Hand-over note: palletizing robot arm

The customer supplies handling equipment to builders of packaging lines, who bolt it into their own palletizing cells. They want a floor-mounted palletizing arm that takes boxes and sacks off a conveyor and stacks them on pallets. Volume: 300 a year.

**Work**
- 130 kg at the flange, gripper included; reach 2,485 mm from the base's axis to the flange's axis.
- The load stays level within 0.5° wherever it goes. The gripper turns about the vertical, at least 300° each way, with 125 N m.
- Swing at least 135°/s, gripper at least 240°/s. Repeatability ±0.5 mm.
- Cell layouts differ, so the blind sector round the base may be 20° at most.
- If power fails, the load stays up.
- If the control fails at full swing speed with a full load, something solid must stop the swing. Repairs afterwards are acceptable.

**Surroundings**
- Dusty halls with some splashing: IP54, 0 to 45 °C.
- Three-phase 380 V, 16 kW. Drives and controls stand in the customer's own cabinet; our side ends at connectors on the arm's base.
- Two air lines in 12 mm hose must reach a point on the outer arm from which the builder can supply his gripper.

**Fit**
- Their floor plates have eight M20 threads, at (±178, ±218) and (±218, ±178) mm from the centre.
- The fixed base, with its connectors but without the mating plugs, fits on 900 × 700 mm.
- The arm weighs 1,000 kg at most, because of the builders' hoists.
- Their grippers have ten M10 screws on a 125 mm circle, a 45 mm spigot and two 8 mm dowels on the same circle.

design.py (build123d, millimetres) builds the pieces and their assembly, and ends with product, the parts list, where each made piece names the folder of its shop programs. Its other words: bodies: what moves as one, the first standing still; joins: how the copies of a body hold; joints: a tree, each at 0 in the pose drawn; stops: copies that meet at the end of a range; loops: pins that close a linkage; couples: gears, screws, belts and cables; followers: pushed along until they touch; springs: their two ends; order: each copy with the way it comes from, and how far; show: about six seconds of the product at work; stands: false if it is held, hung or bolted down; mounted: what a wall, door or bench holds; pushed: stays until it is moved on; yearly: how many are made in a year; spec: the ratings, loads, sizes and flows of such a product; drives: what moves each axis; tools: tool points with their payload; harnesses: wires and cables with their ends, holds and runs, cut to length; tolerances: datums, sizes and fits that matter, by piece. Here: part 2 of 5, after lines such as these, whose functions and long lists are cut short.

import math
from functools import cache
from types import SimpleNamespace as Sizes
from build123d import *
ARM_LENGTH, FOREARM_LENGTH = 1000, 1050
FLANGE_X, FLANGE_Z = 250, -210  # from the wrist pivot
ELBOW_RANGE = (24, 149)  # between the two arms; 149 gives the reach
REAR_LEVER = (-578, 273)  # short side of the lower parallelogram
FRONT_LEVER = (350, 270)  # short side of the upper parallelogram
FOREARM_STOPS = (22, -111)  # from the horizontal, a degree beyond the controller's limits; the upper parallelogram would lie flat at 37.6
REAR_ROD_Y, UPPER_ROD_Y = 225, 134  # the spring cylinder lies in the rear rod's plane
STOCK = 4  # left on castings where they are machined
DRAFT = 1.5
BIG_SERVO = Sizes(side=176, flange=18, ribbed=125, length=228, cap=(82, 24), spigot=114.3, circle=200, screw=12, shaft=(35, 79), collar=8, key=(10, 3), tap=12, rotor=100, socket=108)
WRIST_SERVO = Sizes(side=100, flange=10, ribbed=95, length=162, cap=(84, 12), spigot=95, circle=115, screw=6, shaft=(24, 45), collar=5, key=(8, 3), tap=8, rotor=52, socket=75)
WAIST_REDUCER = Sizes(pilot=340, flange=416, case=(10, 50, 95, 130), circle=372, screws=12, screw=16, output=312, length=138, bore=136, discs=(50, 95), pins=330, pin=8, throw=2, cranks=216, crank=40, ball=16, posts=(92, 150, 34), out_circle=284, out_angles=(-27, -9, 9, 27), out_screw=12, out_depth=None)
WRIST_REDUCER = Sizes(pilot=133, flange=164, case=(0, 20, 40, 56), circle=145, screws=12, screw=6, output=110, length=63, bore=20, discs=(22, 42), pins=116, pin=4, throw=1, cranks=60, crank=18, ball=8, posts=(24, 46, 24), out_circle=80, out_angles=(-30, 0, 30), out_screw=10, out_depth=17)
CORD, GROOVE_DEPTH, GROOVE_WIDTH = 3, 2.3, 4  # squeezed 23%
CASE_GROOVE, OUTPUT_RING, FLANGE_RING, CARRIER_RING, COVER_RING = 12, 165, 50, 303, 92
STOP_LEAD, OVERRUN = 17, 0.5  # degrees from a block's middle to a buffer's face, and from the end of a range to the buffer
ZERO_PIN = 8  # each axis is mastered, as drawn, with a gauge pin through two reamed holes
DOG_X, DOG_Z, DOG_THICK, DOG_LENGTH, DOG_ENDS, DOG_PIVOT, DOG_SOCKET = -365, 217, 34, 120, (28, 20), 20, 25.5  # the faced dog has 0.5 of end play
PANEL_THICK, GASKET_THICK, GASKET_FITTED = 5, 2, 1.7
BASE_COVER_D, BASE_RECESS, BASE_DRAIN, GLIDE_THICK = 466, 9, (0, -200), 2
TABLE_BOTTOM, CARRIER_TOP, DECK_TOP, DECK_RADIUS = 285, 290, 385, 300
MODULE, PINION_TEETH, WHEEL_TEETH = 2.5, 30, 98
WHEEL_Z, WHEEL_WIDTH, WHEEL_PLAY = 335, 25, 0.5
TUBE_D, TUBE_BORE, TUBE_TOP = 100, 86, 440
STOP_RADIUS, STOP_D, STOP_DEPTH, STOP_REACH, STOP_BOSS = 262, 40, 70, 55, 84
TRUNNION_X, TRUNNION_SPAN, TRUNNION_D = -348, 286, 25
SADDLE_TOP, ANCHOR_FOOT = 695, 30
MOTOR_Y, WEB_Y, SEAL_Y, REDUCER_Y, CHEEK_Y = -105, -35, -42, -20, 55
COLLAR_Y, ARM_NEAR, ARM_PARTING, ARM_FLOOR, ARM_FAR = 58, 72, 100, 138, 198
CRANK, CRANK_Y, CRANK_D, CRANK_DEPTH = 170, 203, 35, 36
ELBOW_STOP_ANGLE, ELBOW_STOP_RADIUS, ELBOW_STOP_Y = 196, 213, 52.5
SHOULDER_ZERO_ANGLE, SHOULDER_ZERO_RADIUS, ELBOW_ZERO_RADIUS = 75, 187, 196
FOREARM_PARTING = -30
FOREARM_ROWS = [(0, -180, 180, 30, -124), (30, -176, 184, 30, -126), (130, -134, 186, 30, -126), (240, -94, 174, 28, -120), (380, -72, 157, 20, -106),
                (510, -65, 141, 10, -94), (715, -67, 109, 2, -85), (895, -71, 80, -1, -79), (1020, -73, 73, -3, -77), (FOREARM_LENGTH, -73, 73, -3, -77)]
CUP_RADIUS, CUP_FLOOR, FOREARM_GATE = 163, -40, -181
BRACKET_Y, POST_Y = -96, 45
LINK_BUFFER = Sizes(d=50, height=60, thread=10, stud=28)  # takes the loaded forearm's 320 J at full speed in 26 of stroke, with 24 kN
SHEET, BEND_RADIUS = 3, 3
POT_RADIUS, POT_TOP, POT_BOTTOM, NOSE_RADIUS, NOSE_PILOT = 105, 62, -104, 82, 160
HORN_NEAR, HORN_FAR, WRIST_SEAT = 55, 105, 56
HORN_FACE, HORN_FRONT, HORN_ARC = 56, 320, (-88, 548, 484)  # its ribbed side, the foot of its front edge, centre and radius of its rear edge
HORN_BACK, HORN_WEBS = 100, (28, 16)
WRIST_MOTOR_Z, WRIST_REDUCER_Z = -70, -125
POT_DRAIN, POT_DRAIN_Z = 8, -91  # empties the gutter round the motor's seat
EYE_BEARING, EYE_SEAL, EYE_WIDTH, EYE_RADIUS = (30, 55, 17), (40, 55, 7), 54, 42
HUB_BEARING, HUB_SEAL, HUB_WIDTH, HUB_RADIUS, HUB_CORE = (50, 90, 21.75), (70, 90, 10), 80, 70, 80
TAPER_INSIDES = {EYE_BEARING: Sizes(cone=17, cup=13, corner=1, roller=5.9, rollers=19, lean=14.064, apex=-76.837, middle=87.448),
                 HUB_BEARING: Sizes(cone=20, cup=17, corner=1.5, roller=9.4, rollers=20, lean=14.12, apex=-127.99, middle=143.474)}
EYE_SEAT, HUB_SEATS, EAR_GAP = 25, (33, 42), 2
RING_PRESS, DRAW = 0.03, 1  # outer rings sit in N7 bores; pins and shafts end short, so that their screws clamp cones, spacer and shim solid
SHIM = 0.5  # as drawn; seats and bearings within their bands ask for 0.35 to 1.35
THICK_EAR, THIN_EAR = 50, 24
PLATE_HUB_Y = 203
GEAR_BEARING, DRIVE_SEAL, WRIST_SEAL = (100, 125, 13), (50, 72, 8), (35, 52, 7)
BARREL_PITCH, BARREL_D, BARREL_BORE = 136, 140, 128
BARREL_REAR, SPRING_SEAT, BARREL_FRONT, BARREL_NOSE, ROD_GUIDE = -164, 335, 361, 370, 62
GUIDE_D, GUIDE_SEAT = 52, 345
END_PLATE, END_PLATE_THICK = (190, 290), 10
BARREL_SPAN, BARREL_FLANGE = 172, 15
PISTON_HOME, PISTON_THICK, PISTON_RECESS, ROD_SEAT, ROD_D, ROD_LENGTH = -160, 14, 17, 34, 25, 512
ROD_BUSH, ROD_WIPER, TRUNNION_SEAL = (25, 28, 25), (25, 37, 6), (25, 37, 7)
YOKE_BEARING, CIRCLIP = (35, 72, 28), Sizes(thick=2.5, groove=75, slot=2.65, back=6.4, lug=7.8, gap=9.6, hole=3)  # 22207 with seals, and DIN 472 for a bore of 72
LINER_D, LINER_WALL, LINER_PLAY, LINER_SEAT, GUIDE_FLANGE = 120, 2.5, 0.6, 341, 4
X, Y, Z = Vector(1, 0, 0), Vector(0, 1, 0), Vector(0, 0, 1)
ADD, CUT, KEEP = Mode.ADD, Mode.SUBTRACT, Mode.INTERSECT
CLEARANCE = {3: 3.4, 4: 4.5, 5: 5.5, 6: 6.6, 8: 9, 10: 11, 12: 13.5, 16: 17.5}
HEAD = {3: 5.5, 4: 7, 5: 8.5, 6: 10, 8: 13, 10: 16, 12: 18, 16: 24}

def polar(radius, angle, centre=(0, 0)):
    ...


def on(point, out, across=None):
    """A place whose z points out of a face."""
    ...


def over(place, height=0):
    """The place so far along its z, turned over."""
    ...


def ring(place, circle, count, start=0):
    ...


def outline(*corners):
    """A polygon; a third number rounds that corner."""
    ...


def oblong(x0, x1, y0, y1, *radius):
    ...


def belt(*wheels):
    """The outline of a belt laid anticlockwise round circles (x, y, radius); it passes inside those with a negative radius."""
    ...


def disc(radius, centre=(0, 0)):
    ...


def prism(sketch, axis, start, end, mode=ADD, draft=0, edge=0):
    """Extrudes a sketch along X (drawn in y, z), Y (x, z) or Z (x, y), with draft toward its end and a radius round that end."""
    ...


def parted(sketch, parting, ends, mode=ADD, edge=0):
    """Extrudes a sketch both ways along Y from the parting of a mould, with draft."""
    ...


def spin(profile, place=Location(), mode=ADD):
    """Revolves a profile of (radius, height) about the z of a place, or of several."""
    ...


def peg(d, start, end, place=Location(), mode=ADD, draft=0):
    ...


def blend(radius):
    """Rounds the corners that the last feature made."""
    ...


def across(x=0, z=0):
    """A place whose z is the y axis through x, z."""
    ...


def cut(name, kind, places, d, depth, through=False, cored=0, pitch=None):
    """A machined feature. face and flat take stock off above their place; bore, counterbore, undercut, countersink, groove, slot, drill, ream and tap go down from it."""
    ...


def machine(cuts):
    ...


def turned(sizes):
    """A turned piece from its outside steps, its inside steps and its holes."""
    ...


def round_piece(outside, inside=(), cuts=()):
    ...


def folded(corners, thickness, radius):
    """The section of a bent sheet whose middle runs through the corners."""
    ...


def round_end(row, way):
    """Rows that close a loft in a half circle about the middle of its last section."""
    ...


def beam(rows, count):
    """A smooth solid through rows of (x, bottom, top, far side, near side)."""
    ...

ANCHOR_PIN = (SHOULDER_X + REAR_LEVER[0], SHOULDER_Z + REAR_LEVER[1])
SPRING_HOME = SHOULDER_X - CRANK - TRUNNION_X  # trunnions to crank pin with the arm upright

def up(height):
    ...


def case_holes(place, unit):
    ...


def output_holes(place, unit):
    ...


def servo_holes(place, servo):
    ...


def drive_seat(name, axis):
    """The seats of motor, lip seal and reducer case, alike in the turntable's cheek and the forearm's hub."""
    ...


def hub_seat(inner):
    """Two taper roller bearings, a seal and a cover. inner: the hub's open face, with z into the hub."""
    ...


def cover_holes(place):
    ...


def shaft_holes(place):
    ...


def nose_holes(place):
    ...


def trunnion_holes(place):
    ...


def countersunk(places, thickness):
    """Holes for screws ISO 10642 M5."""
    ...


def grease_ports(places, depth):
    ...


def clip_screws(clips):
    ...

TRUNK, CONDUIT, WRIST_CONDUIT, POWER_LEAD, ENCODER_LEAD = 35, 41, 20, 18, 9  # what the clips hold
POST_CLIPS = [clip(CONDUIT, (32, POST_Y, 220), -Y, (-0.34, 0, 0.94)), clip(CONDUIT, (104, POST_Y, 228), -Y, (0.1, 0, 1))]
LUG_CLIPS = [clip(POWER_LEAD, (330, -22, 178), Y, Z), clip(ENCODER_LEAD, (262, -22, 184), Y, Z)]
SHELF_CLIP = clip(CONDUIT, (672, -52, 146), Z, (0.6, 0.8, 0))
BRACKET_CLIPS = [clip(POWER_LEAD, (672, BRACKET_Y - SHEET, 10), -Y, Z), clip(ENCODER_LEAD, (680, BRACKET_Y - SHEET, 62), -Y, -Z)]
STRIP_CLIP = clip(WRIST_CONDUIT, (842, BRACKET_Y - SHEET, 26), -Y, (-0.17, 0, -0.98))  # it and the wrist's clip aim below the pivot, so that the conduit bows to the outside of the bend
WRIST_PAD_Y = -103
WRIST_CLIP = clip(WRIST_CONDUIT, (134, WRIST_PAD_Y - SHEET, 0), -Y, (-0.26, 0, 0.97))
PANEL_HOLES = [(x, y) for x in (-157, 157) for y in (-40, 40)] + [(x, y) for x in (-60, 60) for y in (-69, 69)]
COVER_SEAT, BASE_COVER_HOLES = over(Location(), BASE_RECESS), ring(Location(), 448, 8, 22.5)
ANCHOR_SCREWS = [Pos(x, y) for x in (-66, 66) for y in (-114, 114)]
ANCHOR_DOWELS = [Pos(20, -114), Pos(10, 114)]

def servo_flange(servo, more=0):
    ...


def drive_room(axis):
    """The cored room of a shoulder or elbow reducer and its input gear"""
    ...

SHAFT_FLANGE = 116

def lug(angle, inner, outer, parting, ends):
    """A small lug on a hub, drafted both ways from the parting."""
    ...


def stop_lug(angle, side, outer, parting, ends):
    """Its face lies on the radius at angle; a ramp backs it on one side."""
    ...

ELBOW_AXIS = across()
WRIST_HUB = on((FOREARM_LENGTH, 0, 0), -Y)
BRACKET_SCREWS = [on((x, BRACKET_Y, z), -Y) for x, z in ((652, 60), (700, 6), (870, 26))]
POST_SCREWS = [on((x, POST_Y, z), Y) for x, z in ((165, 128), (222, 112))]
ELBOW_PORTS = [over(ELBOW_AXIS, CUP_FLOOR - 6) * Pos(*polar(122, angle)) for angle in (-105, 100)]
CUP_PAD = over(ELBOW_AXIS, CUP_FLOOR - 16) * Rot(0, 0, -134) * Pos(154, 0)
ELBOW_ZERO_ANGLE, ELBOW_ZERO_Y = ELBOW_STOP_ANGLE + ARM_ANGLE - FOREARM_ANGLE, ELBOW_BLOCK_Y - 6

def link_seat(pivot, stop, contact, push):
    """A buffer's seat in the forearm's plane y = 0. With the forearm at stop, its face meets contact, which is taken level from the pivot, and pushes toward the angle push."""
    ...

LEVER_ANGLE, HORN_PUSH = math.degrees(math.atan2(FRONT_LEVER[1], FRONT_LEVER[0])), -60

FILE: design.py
LINK_LUGS = [  # sections and the tie between the walls are given in the seat's x and z
    Sizes(seat=link_seat(0, FOREARM_STOPS[0], polar(EYE_RADIUS, LEVER_ANGLE - 90, FRONT_LEVER), LEVER_ANGLE + 90), y=UPPER_ROD_Y, tie=(-6, 38, -100, 12),
          sections=[(FOREARM_PARTING, -44, 76, -52, 16), (64, -31, 62, -36, 5), (162, -28, 30, -30, 2)]),
    Sizes(seat=link_seat(FOREARM_LENGTH, FOREARM_STOPS[1], polar(HORN_ARC[2], HORN_PUSH, HORN_ARC[:2]), HORN_PUSH), y=(HORN_FACE + HORN_BACK) / 2, tie=(-90, 30, -44, 2),
          sections=[(FOREARM_PARTING, -38, 48, -54, 12), (40, -32, 34, -38, 5), (106, -28, 28, -30, 2)])]
LINK_BUFFERS = [stop.seat * Pos(0, stop.y) for stop in LINK_LUGS]
FOREARM_CUTS = [
    *drive_seat("elbow", ELBOW_AXIS), *hub_seat(WRIST_HUB), *grease_ports(ELBOW_PORTS, 27),
    cut("bracket seats", "face", BRACKET_SCREWS, 36, STOCK + 1), cut("bracket screws", "tap", BRACKET_SCREWS, 6, 15),
    cut("post seats", "face", POST_SCREWS, 36, STOCK + 1), cut("post screws", "tap", POST_SCREWS, 6, 15),
    *[cut("buffer seat", "flat", seat * on((6, -LINK_BUFFER.d / 2 - 2, 12), Y), (104, 24), LINK_BUFFER.d + 6) for seat in LINK_BUFFERS],
    cut("buffer studs", "tap", LINK_BUFFERS, LINK_BUFFER.thread, 35, through=True),
    cut("zero hole", "ream", across(*polar(ELBOW_ZERO_RADIUS, ELBOW_ZERO_ANGLE)) * up(ELBOW_ZERO_Y), ZERO_PIN, ELBOW_ZERO_Y - FOREARM_PARTING + 6, through=True),
    cut("accessory thread", "tap", CUP_PAD, 10, 12), clip_screws(LUG_CLIPS), cut("gate", "flat", on((FOREARM_GATE - 12, 1, 0), -Y), (24, 72), 45),
]
FOREARM_WALL, CUP_SLANT = 11, Rot(0, -30, 0)
FOREARM_WINDOWS, WINDOW_WALL = ((330, 42), (590, 32), (920, 4)), 18  # core holes on the far side, and the thicker wall that they pierce


def cup_rim():
    """The cup's rim is cut on the slant."""
    return outline((-230, -42), (-110, -44), (30, -62, 200), (215, -150), (-230, -150))


def link_lug(sections):
    with BuildPart() as post:
        for y, *sides in sections:
            with BuildSketch(Plane.XZ.offset(-y)):
                add(oblong(*sides, 8))
        loft(ruled=True)
    return post.part


@cache
def forearm_outside():
    with BuildPart() as arm:
        add(beam([*round_end(FOREARM_ROWS[0], -1), *FOREARM_ROWS, *round_end(FOREARM_ROWS[-1], 1)], 40))
        with Locations(CUP_SLANT):
            prism(cup_rim(), "Z", -230, 230, CUT)
        parted(oblong(FOREARM_GATE - STOCK, -170, -24, 24, 3), FOREARM_PARTING, (-42, 0))  # pad for the gate
        spin([(0, CUP_FLOOR), (CUP_RADIUS - 2, CUP_FLOOR), (CUP_RADIUS + 2, -150), (0, -150)], ELBOW_AXIS, CUT)
        spin([(0, FOREARM_PARTING), (178, FOREARM_PARTING), (176, CHEEK_Y, 3), (0, CHEEK_Y)], ELBOW_AXIS)
        prism(servo_flange(BIG_SERVO, 3), "Y", CUP_FLOOR + 5, MOTOR_Y - STOCK, draft=DRAFT)
        for end in (STOCK, -HUB_WIDTH - STOCK):
            peg(2 * HUB_RADIUS + 2, FOREARM_PARTING, end, across(FOREARM_LENGTH), draft=DRAFT)
        for side, end in zip((1, -1), ELBOW_RANGE):  # their draft gives the overrun
            stop_lug(ELBOW_STOP_ANGLE + 180 + side * STOP_LEAD - end, side, 236, FOREARM_PARTING, (ARM_NEAR - 4, FOREARM_PARTING - 6))
        lug(ELBOW_ZERO_ANGLE, 170, ELBOW_ZERO_RADIUS + 12, FOREARM_PARTING, (ELBOW_ZERO_Y, FOREARM_PARTING - 6))
        add([stop.seat * link_lug(stop.sections) for stop in LINK_LUGS])
        for c in LUG_CLIPS:
            x, y, z = c.place.position
            for end in (y, -72):
                prism(outline((x - 14, 140), (x + 14, 140), (x + 12, 196, 8), (x - 12, 196, 8)), "Y", FOREARM_PARTING, end, draft=2)
        peg(30, -28, STOCK, BRACKET_SCREWS + POST_SCREWS, draft=4)
        peg(28, -10, 0, ELBOW_PORTS, draft=5)
        with Locations(CUP_PAD):
            prism(oblong(-22, 18, -22, 22, 6), "Z", -20, 0, draft=3, edge=2)
    return arm.part


def forearm_room(prints=0):
    """The beam is hollow from the hub to the wrist bearings"""
    with BuildPart() as room:
        rows = [(105, -142, 185, 30, -126), *FOREARM_ROWS[3:8], (980, *FOREARM_ROWS[8][1:])]
        add(beam([(x, low + FOREARM_WALL, high - FOREARM_WALL, far - WINDOW_WALL, near + FOREARM_WALL) for x, low, high, far, near in rows], 16))
        peg(360, -140, 40, ELBOW_AXIS, CUT)
        with Locations(CUP_SLANT * Pos(0, FOREARM_WALL + 1)):
            prism(cup_rim(), "Z", -230, 230, CUT)
        peg(34, -26, 0, BRACKET_SCREWS, CUT)
        for stop in LINK_LUGS:
            with Locations(stop.seat):
                prism(oblong(*stop.tie, 16), "Y", -130, 40, CUT)
        prism(oblong(150, 262, 5, 105, 12), "Y", 8, 40, CUT)  # a thicker wall under the stop lug
        for x, z in FOREARM_WINDOWS:
            peg(52, FOREARM_PARTING, 32 + prints, across(x, z), draft=2)
    return room.part


def hub_room(hub):
    with BuildPart() as room:
        peg(HUB_CORE, -STOCK - 1, HUB_WIDTH + STOCK + 1, hub)
    return room.part


def make_forearm():
    with BuildPart() as arm:
        add(forearm_outside())
        add(forearm_room(), mode=CUT)
        add(hub_room(WRIST_HUB), mode=CUT)
        add(drive_room(ELBOW_AXIS), mode=CUT)
        machine(FOREARM_CUTS)
    return arm.part


# ---------------------------------------------------------------- wrist housing

POT = Pos(FLANGE_X, 0, 0)
WRIST_MOTOR, WRIST_CASE = over(POT, WRIST_MOTOR_Z), over(POT, WRIST_REDUCER_Z)
POT_MOUTH = over(POT, POT_BOTTOM)
HORN_AXIS = across(*FRONT_LEVER)
HORN_POCKETS = [[((240, 181), (280, 181), (318, 233), (306, 248)), ((292, 181), (335, 181), (352, 223), (327, 228))],
                [((154, 68), (199, 68), (273, 171), (230, 171), (154, 105, 12)), ((211, 68), (306, 68, 18), (313, 120), (328, 171), (285, 171)), ((72, 68), (140, 68), (140, 97))]]
WRIST_PAD = on((166, WRIST_PAD_Y, 0), -Y)
WRIST_PAD_HOLES, HAND_HOLE = [(-40, -34), (40, -34), (40, 0)], (4, -10)
WRIST_PLUG_Z = (11, 39)  # power, encoder
POT_PADS = [POT * Rot(0, 0, -75) * on((POT_RADIUS + 4, 0, z), X) for z in (5, -84)]
WRIST_CUTS = [
    cut("nose seat", "face", POT_MOUTH, 2 * POT_RADIUS + 40, STOCK + 1, cored=NOSE_PILOT - 8),
    cut("nose pilot", "bore", POT_MOUTH, NOSE_PILOT, 28, cored=NOSE_PILOT - 8),
    cut("nose screws", "tap", nose_holes(POT_MOUTH), 8, 18),
    cut("shaft seat", "face", across() * up(WRIST_SEAT), SHAFT_FLANGE + 2, STOCK + 1, cored=62),
    cut("shaft bore", "bore", across() * up(WRIST_SEAT), HUB_SEAL[0], WRIST_SEAT - 2, cored=62),
    cut("shaft screws", "tap", shaft_holes(across() * up(WRIST_SEAT)), 10, 22),
    cut("horn faces", "face", [over(HORN_AXIS, HORN_NEAR), HORN_AXIS * up(HORN_FAR)], 60, STOCK + 2),
    cut("horn bore", "bore", over(HORN_AXIS, HORN_NEAR), EYE_BEARING[0], THICK_EAR + 0.5),
    cut("bracket seat", "flat", WRIST_PAD * Pos(-8, 0), (124, 120), STOCK + 1),
    cut("bracket screws", "tap", [WRIST_PAD * Pos(*hole) for hole in WRIST_PAD_HOLES] + [WRIST_CLIP.place * up(-SHEET)], 6, 15),
    cut("accessory threads", "tap", POT_PADS, 6, 7),
    cut("drain", "drill", POT * on((0, POT_RADIUS, POT_DRAIN_Z), Y), POT_DRAIN, POT_RADIUS - NOSE_PILOT / 2 + 1, through=True),
]


@cache
def wrist_casting():
    mouth, lip, toe_top = POT_BOTTOM - STOCK, NOSE_PILOT / 2 - STOCK, 110
    with BuildPart() as pot_room:  # flat on the horn's side, so that the horn stands on solid metal that runs out into the wall
        spin([(0, mouth - 1), (lip, mouth - 1), (lip, -79, 3), (POT_RADIUS - 11, -74, 5), (POT_RADIUS - 11, toe_top + 2), (0, toe_top + 2)], POT)
        prism(outline((-110, -120), (110, -120), (110, -80), (HORN_FACE, -25, 30), (HORN_FACE, toe_top + 8), (-110, toe_top + 8)), "X", 0, 400, KEEP)
    with BuildPart() as toe:  # blends the horn's front edge into the pot's rim
        prism(outline((310, 40), (352, 40), (352, POT_TOP), (HORN_FRONT, POT_TOP, 20), (HORN_FRONT, toe_top), (310, toe_top)), "Y", 20, HORN_BACK)
        peg(2 * POT_RADIUS - 8, 0, 120, POT, KEEP)
    with BuildPart() as wrist:
        spin([(0, mouth), (POT_RADIUS, mouth), (POT_RADIUS, POT_TOP, 4), (0, POT_TOP)], POT)
        prism(belt((0, 0, 72), (70, -176, -100), (175, -75, 28), (215, 40, 20)), "Y", 3, 70)
        prism(outline((84, -76, 6), (112, -82, 30), (150, -103), (215, -103), (215, 58), (122, 58, 10), (84, -8, 40)), "Y", 10, -48, edge=5)  # clears the forearm over the buffer's stroke
        prism(oblong(113, 219, -47, 47, 8), "Y", -20, WRIST_PAD_Y - STOCK)
        blend(3)
        # the horn and its ribbed pockets
        prism(belt((0, 0, 66), (278, 20, 40), (620, 55, -300), (*FRONT_LEVER, 30), (*HORN_ARC[:2], -HORN_ARC[2])), "Y", HORN_FACE, HORN_BACK, edge=4)
        add(toe.part)
        spin([(0, HORN_NEAR - STOCK), (41, HORN_NEAR - STOCK, 4), (41, HORN_FAR - 2, 4), (28, HORN_FAR - 2), (28, HORN_FAR + STOCK), (0, HORN_FAR + STOCK)], HORN_AXIS)
        for web, pockets in zip(HORN_WEBS, HORN_POCKETS):
            for pocket in pockets:
                prism(outline(*[(*corner, 4)[:3] for corner in pocket]), "Y", HORN_NEAR - 2, HORN_BACK - web, CUT, edge=3)
        peg(26, -14, 0, POT_PADS, draft=10)
        # cored rooms
        add(pot_room.part, mode=CUT)
        spin([(0, 0), (31, 0), (31, WRIST_SEAT + STOCK), (60, WRIST_SEAT + STOCK), (61, HORN_FAR), (0, HORN_FAR)], across(), CUT)
        prism(outline((96, -64, 12), (190, -64), (190, 46), (129, 46, 10), (96, -11, 30)), "Y", -36, HORN_FACE, CUT)
        peg(46, -75, STOCK + 1, WRIST_PAD * Pos(*HAND_HOLE), CUT)
        prism(belt(*[(FLANGE_X, z, 15) for z in WRIST_PLUG_Z]), "Y", -POT_RADIUS - 5, -80, CUT)
    return wrist.part


def make_wrist_housing():
    with BuildPart() as wrist:
        add(wrist_casting())
        machine(WRIST_CUTS)
    return wrist.part


# ---------------------------------------------------------------- levelling linkage

EAR = EYE_WIDTH / 2 + EAR_GAP  # from the middle of an eye to the ear that carries its pin
ANCHOR_HEIGHT = ANCHOR_PIN[1] - SADDLE_TOP


def fork_seat(middle, ear, spot):
    """middle: the eye's, with z from the pin's head to its cap."""
    return [cut("pin head seat", "face", over(middle, -EAR - ear), 60, spot), cut("pin bore", "bore", over(middle, -EAR - ear), EYE_BEARING[0], ear + STOCK + 1),
            cut("cap face", "face", middle * up(EAR + THIN_EAR), 50, ear - THIN_EAR + spot), cut("cap bore", "bore", middle * up(EAR + THIN_EAR), EYE_SEAL[0], THIN_EAR),
            cut("spacer seat", "face", middle * up(-EAR), EYE_SEAL[0] - 1, STOCK, cored=28)]


ANCHOR_CUTS = [
    cut("soles", "flat", [on((0, side * 114, 0), -Z) for side in (-1, 1)], (190, 70), STOCK + 1),
    cut("screw holes", "drill", [over(hole) for hole in ANCHOR_SCREWS], CLEARANCE[12], ANCHOR_FOOT + 2, through=True),
    cut("screw seats", "face", [hole * up(ANCHOR_FOOT) for hole in ANCHOR_SCREWS], 22, 3),
    cut("dowel holes", "ream", [over(hole) for hole in ANCHOR_DOWELS], 10, 16),
    *fork_seat(across(0, ANCHOR_HEIGHT), THICK_EAR, 24),
]


def anchor_casting():
    with BuildPart() as leg:
        prism(outline((136, 10), (136, 112, 110), (82, 212, 60), (82, 255), (EAR + 3, 255), (EAR + 3, 160), (93, 118, 70), (93, 10)), "X", -45, 45)
        prism(outline((150, 34), (150, 170), (96, 170), (129, 110, 100), (129, 34)), "X", -29, 29, CUT)
        prism(belt((0, ANCHOR_HEIGHT, 40), (0, -40, 42)), "Y", 0, 150, KEEP)
        prism(oblong(-82, 82, 91, 138, 8), "Z", -STOCK, ANCHOR_FOOT + 2, edge=3)
    with BuildPart() as anchor:
        add(leg.part)
        mirror(about=Plane.XZ)
        prism(oblong(-30, 30, 147, 160, 4), "Y", -55, 55)  # the arch's crown, under the rod's eye
        peg(38, -EAR - 5, -EAR + 3, across(0, ANCHOR_HEIGHT))
    return anchor.part


def make_rod_anchor():
    with BuildPart() as anchor:
        add(anchor_casting())
        machine(ANCHOR_CUTS)
    return anchor.part


PLATE_HUB = across() * up(PLATE_HUB_Y)
PLATE_FORK = across(*REAR_LEVER) * up(REAR_ROD_Y)
PLATE_BOSS = across(*FRONT_LEVER) * up(UPPER_ROD_Y + EAR)
PLATE_CUTS = [
    *hub_seat(PLATE_HUB), *fork_seat(PLATE_FORK, THIN_EAR, STOCK + 1),
    cut("boss face", "face", over(PLATE_BOSS), 90, STOCK + 1), cut("front pin head seat", "face", PLATE_BOSS * up(THICK_EAR), 60, 30),
    cut("front pin bore", "bore", over(PLATE_BOSS), EYE_BEARING[0], THICK_EAR + 1), cut("gate", "flat", on((0, REAR_ROD_Y - 21, -94), Y), (60, 24), 30),
]


FORK = Pos(REAR_LEVER[0], REAR_ROD_Y, REAR_LEVER[1]) * Rot(0, 14, 0)  # x runs from the rear pin into the plate


def plate_outside():
    with BuildPart() as fork:
        half = EAR + THIN_EAR + 2
        parted(belt((0, 0, 42), (230, 0, 59)), 0, (-half - 1, half + 1))
        prism(outline((-50, -half), (115, -half, 80), (275, -8), (275, 8), (115, half, 80), (-50, half)), "Z", -70, 70, KEEP)
        for side in (-1, 1):
            prism(outline((118, -32, 10), (264, -42, 16), (264, 42, 16), (118, 32, 10)), "Y", side * 70, side * 13, CUT, draft=2, edge=3)
        parted(disc(17, (178, 14)), 0, (-30, 30))
    with BuildPart() as plate:
        parted(belt((0, 0, 80), (420, -85, -300), (*FRONT_LEVER, 36), (-60, 1760, -1500), (*REAR_LEVER, 38), (-560, -420, -600)), REAR_ROD_Y, (REAR_ROD_Y - 10, REAR_ROD_Y + 10), edge=4)
        parted(outline((-290, 222, 14), (-15, 76, 70), (205, 222, 14)), REAR_ROD_Y, (REAR_ROD_Y - 20, REAR_ROD_Y + 20), CUT)
        with Locations(FORK):
            add(fork.part)
        parted(oblong(-17, 17, -85, -62, 3), REAR_ROD_Y, (REAR_ROD_Y - 19, REAR_ROD_Y + 6))  # pad for the gate
        parted(disc(HUB_RADIUS + 1), REAR_ROD_Y, (PLATE_HUB_Y - STOCK, PLATE_HUB_Y + HUB_WIDTH + STOCK))
        blend(4)
        parted(disc(EYE_RADIUS + 1, FRONT_LEVER), REAR_ROD_Y, (UPPER_ROD_Y + EAR - STOCK, REAR_ROD_Y + 15))
        blend(3)
    return plate.part


def fork_room():
    with BuildPart() as room:
        with Locations(FORK):
            prism(oblong(-70, 108, -EAR - 3, EAR + 3, 12), "Z", -90, 90)
        peg(38, -EAR - 5, -EAR + 3, PLATE_FORK, CUT)
    return room.part


def make_elbow_plate():
    with BuildPart() as plate:
        add(plate_outside())
        add([fork_room(), hub_room(PLATE_HUB)], mode=CUT)
        machine(PLATE_CUTS)
    return plate.part


REAR_ROD_SIZES = Sizes(length=ARM_LENGTH, bow=48, depth=54, width=34)
UPPER_ROD_SIZES = Sizes(length=FOREARM_LENGTH, bow=42, depth=54, width=34)


def rod_cuts(rod):
    faces = [on((x, side * EYE_WIDTH / 2, 0), Y * side) for side in (-1, 1) for x in (0, rod.length)]
    return [cut("eye faces", "face", faces, 2 * EYE_RADIUS + 6, STOCK + 1, cored=40), cut("shoulders", "counterbore", faces[:2], 49, EYE_WIDTH - EYE_SEAT + 1, cored=40),
            cut("bearing seats", "bore", faces, EYE_BEARING[1] - RING_PRESS, EYE_SEAT, cored=40), cut("gate", "flat", on((-EYE_RADIUS - 10, -EYE_WIDTH / 2 - 1, 0), Y), (24, 50), EYE_WIDTH + 2)]


def rod_casting(rod):
    """A bowed I-beam with three ribs and an eye at each end."""
    radius = rod.length**2 / (8 * rod.bow) + rod.bow / 2
    centre, sweep = (rod.length / 2, rod.bow - radius), math.degrees(math.asin(rod.length / 2 / radius))

    def strip(start, end, depth, corner):
        angles = [90 + sweep * (1 - 2 * share) for share in (start, (start + end) / 2, end)]
        with BuildSketch(mode=Mode.PRIVATE) as sketch:
            with BuildLine():
                top, bottom = (ThreePointArc(*[polar(radius + side * depth / 2, angle, centre) for angle in angles]) for side in (1, -1))
                Line(top @ 0, bottom @ 0)
                Line(top @ 1, bottom @ 1)
            make_face()
            fillet(sketch.vertices(), corner)
        return sketch.sketch

    eyes = [across(), across(rod.length)]
    with BuildPart() as half:
        prism(strip(0, 1, rod.depth, 6), "Y", 0, rod.width / 2, draft=2, edge=2)
        peg(2 * EYE_RADIUS, 0, EYE_WIDTH / 2 + STOCK, eyes, draft=2)
        blend(5)
        for start, end in ((0.05, 0.245), (0.255, 0.495), (0.505, 0.745), (0.755, 0.95)):
            prism(strip(start, end, rod.depth - 16, 7), "Y", rod.width / 2 + 1, 5, CUT, draft=3, edge=3)
        peg(44, EYE_WIDTH / 2 + STOCK, 0, eyes, CUT, draft=3)
        mirror(about=Plane.XZ)
    return half.part


def link_rod(rod):
    with BuildPart() as link:
        add(rod_casting(rod))
        machine(rod_cuts(rod))
    return link.part


def make_rear_rod():
    return link_rod(REAR_ROD_SIZES)


def make_upper_rod():
    return link_rod(UPPER_ROD_SIZES)


# ---------------------------------------------------------------- spring cylinder

BORES = [on((0, 0, side * BARREL_PITCH / 2), X, Y) for side in (1, -1)]
BARREL_END = on((BARREL_REAR, 0, 0), -X, -Y)
END_SCREWS = [(x, y) for x in (-62, 62) for y in (-128, 0, 128)]
CAGE_HOLES, CAGE_HOLE = [(x, side * BARREL_PITCH / 2) for x in (-80, 80) for side in (-1, 1)], 17  # take the bars that hold the springs while the cylinder is closed
BARREL_PIVOTS = [on((0, side * BARREL_SPAN / 2, 0), Y * side) for side in (-1, 1)]
BARREL_CUTS = [
    cut("flange face", "flat", BARREL_END, (END_PLATE[0] + 20, END_PLATE[1] + 20), STOCK + 3),
    cut("gate", "flat", BARREL_END * Pos(0, END_PLATE[1] / 2 + 13, -16), (60, 24), 23),
    cut("cover screws", "tap", [BARREL_END * Pos(*hole) for hole in END_SCREWS], 10, BARREL_FLANGE, through=True),
    cut("cage holes", "drill", [BARREL_END * Pos(*hole) for hole in CAGE_HOLES], CAGE_HOLE, BARREL_FLANGE, through=True),
    cut("liner registers", "bore", [over(bore, BARREL_REAR) for bore in BORES], LINER_D + LINER_PLAY, BARREL_FLANGE + 8, cored=LINER_D - 2 * STOCK),
    cut("nose faces", "face", [bore * up(BARREL_NOSE) for bore in BORES], 76, STOCK + 1, cored=GUIDE_D - 2 * STOCK),
    cut("guide seats", "bore", [bore * up(BARREL_NOSE) for bore in BORES], GUIDE_D, BARREL_NOSE - GUIDE_SEAT + STOCK + 2, cored=GUIDE_D - 2 * STOCK),
    cut("guide shoulders", "undercut", [bore * up(GUIDE_SEAT) for bore in BORES], 80, STOCK + 1),
    cut("pivot faces", "face", BARREL_PIVOTS, 60, STOCK + 1),
    cut("pivot seal seats", "bore", BARREL_PIVOTS, *TRUNNION_SEAL[1:]),
    cut("pivot bush seats", "bore", [pivot * up(-TRUNNION_SEAL[2]) for pivot in BARREL_PIVOTS], ROD_BUSH[1], ROD_BUSH[2] + 1),
]


def barrel_outside():
    width, height = END_PLATE[0] / 2, END_PLATE[1] / 2
    with BuildPart() as flange:
        parted(oblong(BARREL_REAR - STOCK - 2, BARREL_REAR + BARREL_FLANGE, -height - 9, height + 9), 0, (-width - 1, width + 1))
        half = [(0, -height - 2), (width, -height, 14), (width, height, 14)]
        prism(outline(*half, *[(-y, -z, *r) for y, z, *r in half]), "X", BARREL_REAR - 10, BARREL_REAR + 20, KEEP)
    with BuildPart() as ribs:
        parted(oblong(-120, 120, -8, 8), 0, (-82, 82))
        prism(outline((-110, 0), (0, -80), (110, 0), (0, 80)), "Z", -10, 10, KEEP)
    with BuildPart() as barrel:
        spin([(0, BARREL_REAR), (BARREL_D / 2, BARREL_REAR), (BARREL_D / 2, BARREL_FRONT - 2, 12), (35, BARREL_FRONT + 1, 4), (35, BARREL_NOSE + 2.5), (0, BARREL_NOSE + STOCK)], BORES)
        add(flange.part)
        parted(oblong(BARREL_REAR, BARREL_FRONT - 3, -12, 12), 0, (-26, 26))
        parted(disc(28), 0, (-BARREL_SPAN / 2 - STOCK, BARREL_SPAN / 2 + STOCK))
        add(ribs.part)
    return barrel.part


def barrel_room(bore, prints=0):
    """The cast wall stands 4 clear of the liner, which lies in the bored mouth and on the rod guide's spigot"""
    mouth, nose, pad, end = LINER_D / 2 - STOCK, GUIDE_D / 2 - STOCK, GUIDE_SEAT - STOCK, GUIDE_SEAT + STOCK
    rear, front = BARREL_REAR - 8 - prints, BARREL_NOSE + STOCK + 1 + prints
    with BuildPart() as room:
        spin([(0, rear - 5), (mouth, rear), (mouth, BARREL_REAR + BARREL_FLANGE - 6), (BARREL_BORE / 2, BARREL_REAR + BARREL_FLANGE + 12), (BARREL_BORE / 2, end, 6), (38, end, 2), (36, pad), (nose, pad),
              (nose, front), (0, front + 1)], bore)
    return room.part


def make_spring_barrel():
    with BuildPart() as barrel:
        add(barrel_outside())
        add([barrel_room(bore) for bore in BORES], mode=CUT)
        machine(BARREL_CUTS)
    return barrel.part


YOKE_BAR, YOKE_THICK, YOKE_RECESS, YOKE_EYE = (378, 414), 42, 8, 45
YOKE_SEAT = across(SPRING_HOME) * up(-YOKE_BEARING[2] / 2)
YOKE_CUTS = [
    cut("shoulder", "counterbore", across(SPRING_HOME) * up(YOKE_THICK / 2), YOKE_BEARING[1] - 6, YOKE_THICK + 1),
    cut("bearing seat", "bore", across(SPRING_HOME) * up(YOKE_THICK / 2), YOKE_BEARING[1] - RING_PRESS, (YOKE_THICK + YOKE_BEARING[2]) / 2, cored=YOKE_BEARING[1] - 6),
    cut("circlip groove", "undercut", YOKE_SEAT * up(YOKE_BEARING[2] + CIRCLIP.slot), CIRCLIP.groove, CIRCLIP.slot),
    cut("rod screw holes", "drill", [over(bore, YOKE_BAR[0]) for bore in BORES], CLEARANCE[16], YOKE_BAR[1] - YOKE_BAR[0], through=True),
    cut("rod seats", "bore", [over(bore, YOKE_BAR[0]) for bore in BORES], ROD_D + 0.2, YOKE_RECESS),
]


def yoke_outline():
    half = [(YOKE_BAR[0], -88, 4), (YOKE_BAR[1], -88, 4), (YOKE_BAR[1], -YOKE_EYE, 10.5), (SPRING_HOME + YOKE_EYE + 3, -YOKE_EYE, YOKE_EYE - 1)]
    return outline(*half, *[(x, -z, r) for x, z, r in half[::-1]])


def make_spring_yoke():
    with BuildPart() as yoke:
        prism(yoke_outline(), "Y", -YOKE_THICK / 2, YOKE_THICK / 2)
        machine(YOKE_CUTS)
    return yoke.part


# ---------------------------------------------------------------- turned pieces


def rod_pin(ear):
    end = ear + EAR_GAP + 51
    return round_piece([(56, -6, 0), (29.99, 0, end)], cuts=[cut("cap screw", "tap", up(end), 12, 28)])


LONG_PIN, SHORT_PIN = rod_pin(THICK_EAR), rod_pin(THIN_EAR)
PIN_SPACER = round_piece([(39.96, 0, 10)], [(30.1, 0, 10)])
PIN_CAP = round_piece([(39.96, 0, 34)], [(30.1, 0, 5 + DRAW), (13.5, 5 + DRAW, 21), (20, 21, 34)])
# Between the cones of each pair lie a ground spacer and a shim. The pair's end play is gauged on the bench with the thickest shim,
# and the shim is then taken so much thinner that 0.02 to 0.04 of preload remains
EYE_SHIM, HUB_SHIM = (30.1, 36, 3.5, 3.5 + SHIM), (50.1, 60, 8, 8 + SHIM)  # bore, outside, from, to
EYE_SPACER, HUB_SPACER = (round_piece([(outside, 0, length)], [(bore, 0, length)]) for bore, outside, length, _ in (EYE_SHIM, HUB_SHIM))
SHAFT_SHOULDER = 79.25
SHAFT_END = SHAFT_SHOULDER + 2 * TAPER_INSIDES[HUB_BEARING].cone + HUB_SHIM[3] - DRAW
RETAINER_HOLES = ring(Location(), 28, 3)
PIVOT_SHAFT = round_piece([(SHAFT_FLANGE - 0.08, 0, 12), (69.96, 12, 77.5), (60, 77.5, SHAFT_SHOULDER), (49.99, SHAFT_SHOULDER, SHAFT_END)],
                          cuts=[cut("flange holes", "drill", shaft_holes(over(Location())), CLEARANCE[10], 12, through=True), cut("retainer screws", "tap", [up(SHAFT_END) * hole for hole in RETAINER_HOLES], 8, 20)])
RETAINER = round_piece([(62, 0, 8)], cuts=[cut("screw holes", "drill", [up(8) * hole for hole in RETAINER_HOLES], CLEARANCE[8], 8, through=True)])
TRUNNION_PIN = round_piece([(TRUNNION_D - 0.04, -88, 0), (80, 0, 6)], cuts=countersunk(trunnion_holes(up(6)), 6))  # the barrel floats on them; the yoke's bearing places it
# The crank pin's screw clamps the bearing's inner ring and its spacer to the arm
CRANK_GAP = REAR_ROD_Y - YOKE_BEARING[2] / 2 - CRANK_Y
CRANK_HEAD, CRANK_SCREW_SEAT = CRANK_GAP + YOKE_BEARING[2], 22
CRANK_PIN_SIZES = round_piece([(CRANK_D - 0.01, DRAW - CRANK_DEPTH, CRANK_HEAD), (43, CRANK_HEAD, CRANK_HEAD + 8)], [(CLEARANCE[16], DRAW - CRANK_DEPTH, CRANK_SCREW_SEAT), (25, CRANK_SCREW_SEAT, CRANK_HEAD + 8)])
CRANK_SPACER = round_piece([(46, 0, CRANK_GAP)], [(CRANK_D + 0.1, 0, CRANK_GAP)])
PISTON = round_piece([(112, 0, PISTON_THICK), (40, PISTON_THICK, ROD_SEAT + 10)], [(26, 0, PISTON_RECESS), (CLEARANCE[16], PISTON_RECESS, ROD_SEAT), (ROD_D + 0.1, ROD_SEAT, ROD_SEAT + 10)])

PISTON_ROD = round_piece([(ROD_D - 0.04, 0, ROD_LENGTH)], cuts=[cut("end threads", "tap", [over(Location()), up(ROD_LENGTH)], 16, 28)])
SPRING_GUIDE = round_piece([(82, 0, GUIDE_FLANGE), (60, GUIDE_FLANGE, 222), (52, 237, 240)], [(40.2, 0, 31), (ROD_D, 31, 240)])  # keeps the inner spring straight
# Carries the rod's bushes and wiper and centres the liner on the rod; the springs press it on its shoulder in the barrel
GUIDE_REAR, WIPER_SEAT = BARREL_NOSE - ROD_GUIDE, BARREL_NOSE - ROD_WIPER[2]
ROD_GUIDE_SIZES = round_piece([(52, GUIDE_REAR, GUIDE_REAR + 3), (58, GUIDE_REAR + 15, SPRING_SEAT), (LINER_D - 2 * LINER_WALL - LINER_PLAY, SPRING_SEAT, LINER_SEAT), (LINER_D - 0.5, LINER_SEAT, GUIDE_SEAT),
                               (GUIDE_D - 0.03, GUIDE_SEAT, BARREL_NOSE)], [(ROD_BUSH[1], GUIDE_REAR, WIPER_SEAT), (ROD_WIPER[1], WIPER_SEAT, BARREL_NOSE)])
# The waist's stop pin is the weak link: its soft steel holds the drive's peak, 27 kN, yields from 44 kN, and takes the 5 kJ of a crash at full speed by bending.
# Dog and cheek bear its 120 kN; pin, sleeve and screw are renewed
STOP_PIN = round_piece([(STOP_D - 0.04, -STOP_DEPTH, STOP_REACH), (46, STOP_REACH, STOP_REACH + 6)], [(CLEARANCE[12], -STOP_DEPTH, STOP_REACH - 6), (20, STOP_REACH - 6, STOP_REACH + 6)])
STOP_SLEEVE = round_piece([(47, 0.6, STOP_REACH)], [(STOP_D + 0.2, 0.6, STOP_REACH)])
CARRIER_BOTTOM, SLEEVE_Z = CARRIER_TOP - WAIST_REDUCER.length, 258
TUBE_HOLES = ring(over(Location(), CARRIER_BOTTOM - 6), 152, 4, 45)
TUBE_GROOVES = [(131.4, CARRIER_BOTTOM + 4, CARRIER_BOTTOM + 8), (95.4, 367, 371)]
# The gear's bearings turn with their outer rings, so the inner ones slide on, wet with retaining compound. The mouth is flared below, and stands clear of water on the deck above
CABLE_TUBE = round_piece([(166, CARRIER_BOTTOM - 6, CARRIER_BOTTOM), (WAIST_REDUCER.bore - 0.05, CARRIER_BOTTOM, CARRIER_BOTTOM + 12), (107, CARRIER_BOTTOM + 12, SLEEVE_Z), (TUBE_D - 0.03, SLEEVE_Z, DECK_TOP), (TUBE_D - 2, DECK_TOP + 4, TUBE_TOP)],
                         [(104, CARRIER_BOTTOM - 6, CARRIER_BOTTOM - 4), (TUBE_BORE, CARRIER_BOTTOM + 14, TUBE_TOP)], [cut("screw holes", "drill", TUBE_HOLES, CLEARANCE[6], 6, through=True)])
WHEEL_HOLES = ring(up(WHEEL_WIDTH), 152, 6)
CENTRE_GEAR = round_piece([(MODULE * (WHEEL_TEETH + 2), 0, WHEEL_WIDTH)], [(170.04, 0, 3), (117, 3, 12), (GEAR_BEARING[1] - RING_PRESS, 12, WHEEL_WIDTH)],
                          [cut("screw holes", "drill", WHEEL_HOLES, CLEARANCE[8], WHEEL_WIDTH - 3, through=True), cut("counterbores", "counterbore", WHEEL_HOLES, 15, 9)])
PINION_FACE = (63, 92)
PINION = round_piece([(54, BIG_SERVO.collar, PINION_FACE[0]), (MODULE * (PINION_TEETH + 2), *PINION_FACE)], [(35.02, BIG_SERVO.collar, PINION_FACE[1])])
KEYWAY = (10, 20.9)  # DIN 6885 for a shaft of 35
# Pinion and centre gear are finish-hobbed in steel tempered to 32 HRC, so that no quench warps them; a gear shop would harden and grind the flanks
BACKLASH = 0.08
PINION_CAP = round_piece([(34.8, 81, PINION_FACE[1]), (48, PINION_FACE[1], 98)], [(CLEARANCE[12], 81, 98)])
NOSE_FACE = WRIST_REDUCER_Z - WRIST_REDUCER.case[1]
NOSE_PORT, FLANGE_ZERO = on((0, 88, -115), Y), Rot(0, 0, 135)  # a gauge with two pins spans the zero holes of nose and flange
WRIST_NOSE = round_piece([(2 * NOSE_RADIUS, NOSE_FACE, -128), (2 * POT_RADIUS, -108, POT_BOTTOM), (NOSE_PILOT - 0.1, POT_BOTTOM, POT_BOTTOM + 10), (140, POT_BOTTOM + 10, WRIST_MOTOR_Z)],
                         [(WRIST_REDUCER.pilot, NOSE_FACE, WRIST_REDUCER_Z + 1), (42, WRIST_REDUCER_Z + 1, WRIST_MOTOR_Z - 20), (WRIST_SEAL[1], WRIST_MOTOR_Z - 20, WRIST_MOTOR_Z - 6), (WRIST_SERVO.spigot, WRIST_MOTOR_Z - 6, WRIST_MOTOR_Z)],
                         [cut("motor screws", "tap", servo_holes(up(WRIST_MOTOR_Z), WRIST_SERVO), WRIST_SERVO.screw, 14), cut("reducer screws", "tap", case_holes(over(Location(), NOSE_FACE), WRIST_REDUCER), WRIST_REDUCER.screw, 18),
                          cut("screw holes", "drill", nose_holes(up(POT_BOTTOM)), CLEARANCE[8], 20, through=True), cut("counterbores", "counterbore", nose_holes(over(Location(), POT_BOTTOM - 24)), 15, 15),
                          cut("port seat", "counterbore", NOSE_PORT * up(17), 13, 17), *grease_ports(NOSE_PORT, 68),
                          cut("zero hole", "ream", FLANGE_ZERO * on((NOSE_RADIUS, 0, NOSE_FACE + 8), X), 6, 8)])
TOOL_FACE, FLANGE_PORT = over(Location()), over(Location(), 5)
TOOL_FLANGE = round_piece([(162, 0, 43)], [(FLANGE_RING + 2 * CORD, 22 - GROOVE_DEPTH, 22), (WRIST_REDUCER.output + 0.02, 22, 24), (157, 24, 43)], [
    cut("centring recess", "bore", TOOL_FACE, 45, 5), cut("tool screws", "tap", ring(TOOL_FACE, 125, 10), 10, 24, through=True), cut("tool dowels", "ream", ring(TOOL_FACE, 125, 2, 54), 8, 12),
    cut("output screw holes", "drill", output_holes(TOOL_FACE, WRIST_REDUCER), CLEARANCE[10], 22, through=True), cut("counterbores", "counterbore", output_holes(TOOL_FACE, WRIST_REDUCER), 17.5, 11),
    cut("grease port", "tap", FLANGE_PORT, 10, 15, through=True, pitch=1), cut("zero hole", "ream", FLANGE_ZERO * on((81, 0, 13), X), 6, 8)])


def make_long_rod_pin():
    return turned(LONG_PIN)


def make_short_rod_pin():
    return turned(SHORT_PIN)


def make_pin_spacer():
    return turned(PIN_SPACER)


def make_pin_cap():
    return turned(PIN_CAP)


def make_eye_spacer():
    return turned(EYE_SPACER)


def make_hub_spacer():
    return turned(HUB_SPACER)


def make_pivot_shaft():
    return turned(PIVOT_SHAFT)


def make_bearing_retainer():
    return turned(RETAINER)


def make_trunnion_pin():
    return turned(TRUNNION_PIN)


def make_crank_pin():
    return turned(CRANK_PIN_SIZES)


def make_crank_spacer():
    return turned(CRANK_SPACER)


def make_rod_guide():
    return turned(ROD_GUIDE_SIZES)


def make_spring_piston():
    return turned(PISTON)


def make_piston_rod():
    return turned(PISTON_ROD)


def make_spring_guide():
    return turned(SPRING_GUIDE)


LINER_LENGTH = LINER_SEAT - BARREL_REAR - 0.7


def make_barrel_liner():
    """Keeps the outer spring straight, and spring and piston off the cast wall."""
    return tube_part(LINER_D - 2 * LINER_WALL, LINER_D, 0, LINER_LENGTH)


def make_stop_pin():
    return turned(STOP_PIN)


def make_stop_sleeve():
    return turned(STOP_SLEEVE)


def make_pinion_end_cap():
    return turned(PINION_CAP)


def make_wrist_nose():
    return turned(WRIST_NOSE)


def make_tool_flange():
    return turned(TOOL_FLANGE)


def make_cable_tube():
    with BuildPart() as tube:
        add(turned(CABLE_TUBE))
        for d, start, end in TUBE_GROOVES:
            spin([(d / 2, start), (d / 2 + 4, start), (d / 2 + 4, end), (d / 2, end)], mode=CUT)
    return tube.part


def gear(blank, teeth, start, end):
    """Involute teeth of 20 degrees; one tooth is centred on x."""
    pitch = MODULE * teeth / 2
    base, root, tip = pitch * math.cos(math.radians(20)), pitch - 1.25 * MODULE, pitch + MODULE + 0.3

    def involute(radius):
        roll = math.acos(min(base / radius, 1))
        return math.degrees(math.tan(roll) - roll)

    def flank(side):
        radii = [max(base, root) + (tip - max(base, root)) * k / 5 for k in range(6)]
        half_gap = 90 / teeth + math.degrees(BACKLASH / 2 / pitch) - involute(pitch)
        return [polar(r, side * (half_gap + involute(r))) for r in [root] * (root < base) + radii]

    with BuildPart() as wheel:
        add(turned(blank))
        with BuildSketch(mode=Mode.PRIVATE) as gap:
            with BuildLine():
                left, right = Spline(*flank(1)), Spline(*flank(-1))
                Line(left @ 0, right @ 0)
                Line(left @ 1, right @ 1)
            make_face()
        with PolarLocations(0, teeth, 180 / teeth):
            prism(gap.sketch, "Z", start, end, CUT)
    return wheel.part


def make_centre_gear():
    return gear(CENTRE_GEAR, WHEEL_TEETH, 0, WHEEL_WIDTH)


def make_waist_pinion():
    with BuildPart() as pinion:
        add(gear(PINION, PINION_TEETH, *PINION_FACE))
        prism(oblong(0, KEYWAY[1], -KEYWAY[0] / 2, KEYWAY[0] / 2), "Z", 0, PINION_FACE[1], CUT)
    return pinion.part


# ---------------------------------------------------------------- sheet pieces


def pierced(shape, holes=(), windows=()):
    """holes: (diameter, [(x, y), ...])"""
    with BuildSketch(mode=Mode.PRIVATE) as sketch:
        add(shape)
        for d, centres in holes:
            with Locations(*centres):
                Circle(d / 2, mode=CUT)
        for window in windows:
            add(window, mode=CUT)
    return sketch.sketch


def flat_piece(sketch, thickness, cuts=()):
    with BuildPart() as plate:
        extrude(sketch, amount=thickness, dir=Z)
        machine(cuts)
    return plate.part


def socket_holes(x, length):
    return [(x + dx, side * (length - 10) / 2) for dx in (-16, 16) for side in (-1, 1)]


# The panel and what it carries. Heavy-duty sockets of sizes 16B and 10B: place, length, cut-out
POWER_SOCKET, SIGNAL_SOCKET = (-30, 113, 86), (116, 93, 65)
AIR_INLETS, COUPLING_HOLE = [(-78, 22), (-78, -22)], 24.5
BOARD_X, BOARD, BOARD_THICK, STANDOFF = 43, (80, 104), 1.6, 10
BOARD_HOLES = [(x, y) for x in (-34, 34) for y in (-46, 46)]
BATTERY_X, BATTERY_COVER_HOLES, BATTERY_HOLES = -124, [(0, -46), (0, 46)], [(0, -33), (0, 33)]
HATCH_HOLES = [(x, y) for x in (-44, 44) for y in (-57.5, 57.5)]
LID_HOLES = [(middle + x, y) for middle, holes in ((BOARD_X, HATCH_HOLES), (BATTERY_X, BATTERY_COVER_HOLES)) for x, y in holes]
EARTH_STUD = (-78, -52)
PANEL_CUTS = [
    cut("socket and cover screws", "tap", [Pos(x, y, PANEL_THICK) for x, y in socket_holes(*POWER_SOCKET[:2]) + socket_holes(*SIGNAL_SOCKET[:2]) + LID_HOLES], 4, PANEL_THICK, through=True),
    cut("earth screw", "tap", Pos(*EARTH_STUD, PANEL_THICK), 5, PANEL_THICK, through=True),
]


def panel_blank():
    return pierced(oblong(-165, 165, -77, 77, 8), [(CLEARANCE[6], PANEL_HOLES)])


def battery_window(x=0):
    return oblong(x - 13, x + 13, -39, 39, 3)


def hatch_window(x=0):
    width, height = (side / 2 + 1.5 for side in BOARD)
    return oblong(x - width, x + width, -height, height, 3)


def panel_outline():
    windows = [oblong(x - 17.5, x + 17.5, -length / 2, length / 2, 3) for x, _, length in (POWER_SOCKET, SIGNAL_SOCKET)]
    return pierced(panel_blank(), [(COUPLING_HOLE, AIR_INLETS)], windows + [battery_window(BATTERY_X), hatch_window(BOARD_X)])


def make_connector_panel():
    return flat_piece(panel_outline(), PANEL_THICK, PANEL_CUTS)


def gasket_outline():
    return pierced(panel_blank(), windows=[oblong(-148, 148, -61, 61, 3)])


def make_panel_gasket():
    return flat_piece(gasket_outline(), GASKET_THICK)


BATTERY_COVER_CUTS = [cut("holder screws", "tap", [Pos(x, y, SHEET) for x, y in BATTERY_HOLES], 3, SHEET, through=True)]


def battery_cover_outline():
    return pierced(oblong(-20, 20, -54, 54, 6), [(CLEARANCE[4], BATTERY_COVER_HOLES)])


def make_battery_cover():
    return flat_piece(battery_cover_outline(), SHEET, BATTERY_COVER_CUTS)


def battery_gasket_outline():
    return pierced(battery_cover_outline(), windows=[battery_window()])


def make_battery_gasket():
    return flat_piece(battery_gasket_outline(), GASKET_THICK)


HATCH_CUTS = [cut("standoffs", "tap", [Pos(x, y, SHEET) for x, y in BOARD_HOLES], 3, SHEET, through=True)]


def hatch_outline():
    return pierced(oblong(-50, 50, -63, 63, 5), [(CLEARANCE[4], HATCH_HOLES)])


def make_board_hatch():
    """Carries the encoder board, which comes out on it while the robot stays bolted down."""
    return flat_piece(hatch_outline(), SHEET, HATCH_CUTS)


def hatch_gasket_outline():
    return pierced(hatch_outline(), windows=[hatch_window()])


def make_hatch_gasket():
    return flat_piece(hatch_gasket_outline(), GASKET_THICK)


def make_encoder_board():
    return flat_piece(pierced(oblong(-BOARD[0] / 2, BOARD[0] / 2, -BOARD[1] / 2, BOARD[1] / 2), [(3.2, BOARD_HOLES)]), BOARD_THICK)


DOG_CUTS = [cut("pivot", "ream", up(DOG_THICK), DOG_PIVOT, DOG_THICK, through=True)]


def dog_outline():
    return belt((0, 0, DOG_ENDS[0]), (DOG_LENGTH, 0, DOG_ENDS[1]))


def make_stop_dog():
    return flat_piece(dog_outline(), DOG_THICK, DOG_CUTS)


def end_plate_outline():
    return pierced(oblong(-END_PLATE[0] / 2, END_PLATE[0] / 2, -END_PLATE[1] / 2, END_PLATE[1] / 2, 14), [(CLEARANCE[10], END_SCREWS), (CAGE_HOLE, CAGE_HOLES)])


def make_spring_end_plate():
    return flat_piece(end_plate_outline(), END_PLATE_THICK)


COVER_THICK = 4
COVER_CUTS = countersunk(cover_holes(up(COVER_THICK)), COVER_THICK)


def cover_outline():
    return disc(HUB_RADIUS - 1)


def make_hub_cover():
    return flat_piece(cover_outline(), COVER_THICK, COVER_CUTS)


BASE_COVER_CUTS = countersunk([up(COVER_THICK) * hole for hole in BASE_COVER_HOLES], COVER_THICK)


def base_cover_outline():
    return pierced(disc(BASE_COVER_D / 2), [(6, [BASE_DRAIN])])


def make_base_cover():
    return flat_piece(base_cover_outline(), COVER_THICK, BASE_COVER_CUTS)


def glide_outline():
    return pierced(disc(BASE_COVER_D / 2), [(8, [BASE_DRAIN]), (CLEARANCE[5] + 1, BASE_COVER_HOLES)])


def make_glide_sheet():
    """The trunk's coil slides on it as the waist turns."""
    return flat_piece(glide_outline(), GLIDE_THICK)


def base_gasket_outline():
    return pierced(disc(BASE_COVER_D / 2), [(428, [(0, 0)]), (CLEARANCE[5] + 1, BASE_COVER_HOLES)])


def make_base_gasket():
    return flat_piece(base_gasket_outline(), GASKET_THICK)


GROMMET_THICK = 12


def grommet_outline():
    return pierced(disc(TUBE_BORE / 2 + 0.5), [(TRUNK - 1, [(0, 0)])], [oblong(-0.15, 0.15, 0, TUBE_BORE)])


def make_tube_grommet():
    """Closes the top of the cable tube round the potted end of the harness's sleeve; it is slit, and goes on after the harness."""
    return flat_piece(grommet_outline(), GROMMET_THICK)


def side_view(places):
    return [(place.position.X, place.position.Z) for place in places]


CLINCH = {5: Sizes(hole=6.4, body=8.7, height=2), 6: Sizes(hole=8.7, body=11, height=4)}
POST_NUTS = [over(c.place, -COVER_THICK) for c in POST_CLIPS]


def post_outline():
    return pierced(outline((145, 116, 10), (238, 90, 10), (244, 130, 10), (150, 200, 30), (135, 276, 10), (-4, 276, 10), (-4, 204, 10), (90, 196, 30)), [(CLEARANCE[6], side_view(POST_SCREWS)), (CLINCH[6].hole, side_view(POST_NUTS))])


def make_conduit_post():
    return flat_piece(post_outline(), COVER_THICK)


def wrist_bracket_outline():
    clips = [(x - WRIST_PAD.position.X, y) for x, y in side_view([WRIST_CLIP.place])]
    return pierced(oblong(-51, 51, -45, 45, 6), [(CLEARANCE[6], WRIST_PAD_HOLES + clips), (54, [HAND_HOLE])])


def make_wrist_bracket():
    return flat_piece(wrist_bracket_outline(), SHEET)


SHELF_Z, LEDGE_Z = SHELF_CLIP.place.position.Z, -12
SHELF_SPAN, LEDGE_SPAN = (662, 712), (736, 814)
BRACKET_FOLD = [(-8, SHELF_Z - SHEET / 2), (BRACKET_Y - SHEET / 2, SHELF_Z - SHEET / 2), (BRACKET_Y - SHEET / 2, LEDGE_Z - SHEET / 2), (-149, LEDGE_Z - SHEET / 2)]
BRACKET_FRONT = [(LEDGE_SPAN[1], -4, 3), (916, -4, 8), (916, 44, 8), (812, 56, 20), (798, 120, 10), (SHELF_SPAN[1], 120, 5)]
BRACKET_REAR = [(SHELF_SPAN[0], 100, 4), (634, 100, 6), (634, -30, 6), (726, -30, 6), (726, -2, 4), (LEDGE_SPAN[0], -2, 4)]
AIR_OUTLETS = [Pos(x, -130, LEDGE_Z) for x in (756, 794)]
HOOD_THICK, HOOD_SPAN = 2, (636, 714)
HOOD_FOLD = [(BRACKET_Y - SHEET - HOOD_THICK / 2 - rise, z) for rise, z in ((0, 98), (0, 76), (28, 76), (28, -6), (0, -6), (0, -28))]
HOOD_SCREWS = [on((x, BRACKET_Y - SHEET, z), -Y) for x in (648, 702) for z in (90, -20)]
BRACKET_NUTS, HOOD_NUTS = [over(c.place, -SHEET) for c in (SHELF_CLIP, *BRACKET_CLIPS, STRIP_CLIP)], [over(place, -SHEET) for place in HOOD_SCREWS]


def make_forearm_bracket():
    with BuildPart() as bracket:
        prism(folded(BRACKET_FOLD, SHEET, BEND_RADIUS), "X", LEDGE_SPAN[0] - 5, 930)
        prism(folded([*BRACKET_FOLD[:2], (BRACKET_FOLD[1][0], -40)], SHEET, BEND_RADIUS), "X", 600, LEDGE_SPAN[0] - 5)
        prism(outline((LEDGE_SPAN[0], -40), (LEDGE_SPAN[1], -40), *BRACKET_FRONT, (SHELF_SPAN[1], 160), (SHELF_SPAN[0], 160), *BRACKET_REAR), "Y", -150, 0, KEEP)
        peg(CLEARANCE[6], 0, SHEET, BRACKET_SCREWS, CUT)
        peg(COUPLING_HOLE, -SHEET, 0, AIR_OUTLETS, CUT)
        peg(CLINCH[6].hole, -SHEET, 0, BRACKET_NUTS, CUT)
        peg(CLINCH[5].hole, -SHEET, 0, HOOD_NUTS, CUT)
    return bracket.part


def make_cable_hood():
    with BuildPart() as hood:
        prism(folded(HOOD_FOLD, HOOD_THICK, HOOD_THICK), "X", *HOOD_SPAN)
        peg(CLEARANCE[5] + 1, 0, HOOD_THICK, HOOD_SCREWS, CUT)
    return hood.part


# ---------------------------------------------------------------- bought parts


def tube_part(bore, outside, start, end):
    with BuildPart() as tube:
        spin([(bore / 2, start), (outside / 2, start), (outside / 2, end), (bore / 2, end)])
    return tube.part


def hexagon(flats):
    return outline(*[polar(flats / math.sqrt(3), angle) for angle in range(0, 360, 60)])


@cache
def cap_screw(d, length):
    with BuildPart() as screw:
        spin([(0, -length), (d / 2 - 0.6, -length), (d / 2, 0.6 - length), (d / 2, 0), (HEAD[d] / 2, 0), (HEAD[d] / 2, 0.9 * d), (0.44 * HEAD[d], d), (0, d)])
        prism(hexagon({3: 2.5, 4: 3, 5: 4, 6: 5, 8: 6, 10: 8, 12: 10, 16: 14}[d]), "Z", 0.45 * d, d, CUT)
    return screw.part


@cache
def countersunk_screw(length):
    with BuildPart() as screw:
        spin([(0, -length), (2, -length), (2.5, 0.5 - length), (2.5, -3.1), (5.6, 0), (0, 0)])
        prism(hexagon(3), "Z", -2, 0, CUT)
    return screw.part


def dowel(d, length):
    with BuildPart() as pin:
        peg(d, 0, length)
        chamfer(pin.edges().filter_by(GeomType.CIRCLE), d / 10)
    return pin.part


def shoulder_screw(length):
    with BuildPart() as screw:
        shoulder = DOG_PIVOT / 2 - 0.03
        spin([(0, -22), (8, -22), (8, 0), (shoulder, 0), (shoulder, length), (15, length), (15, length + 14), (0, length + 14)])
        prism(hexagon(10), "Z", length + 6, length + 14, CUT)
    return screw.part
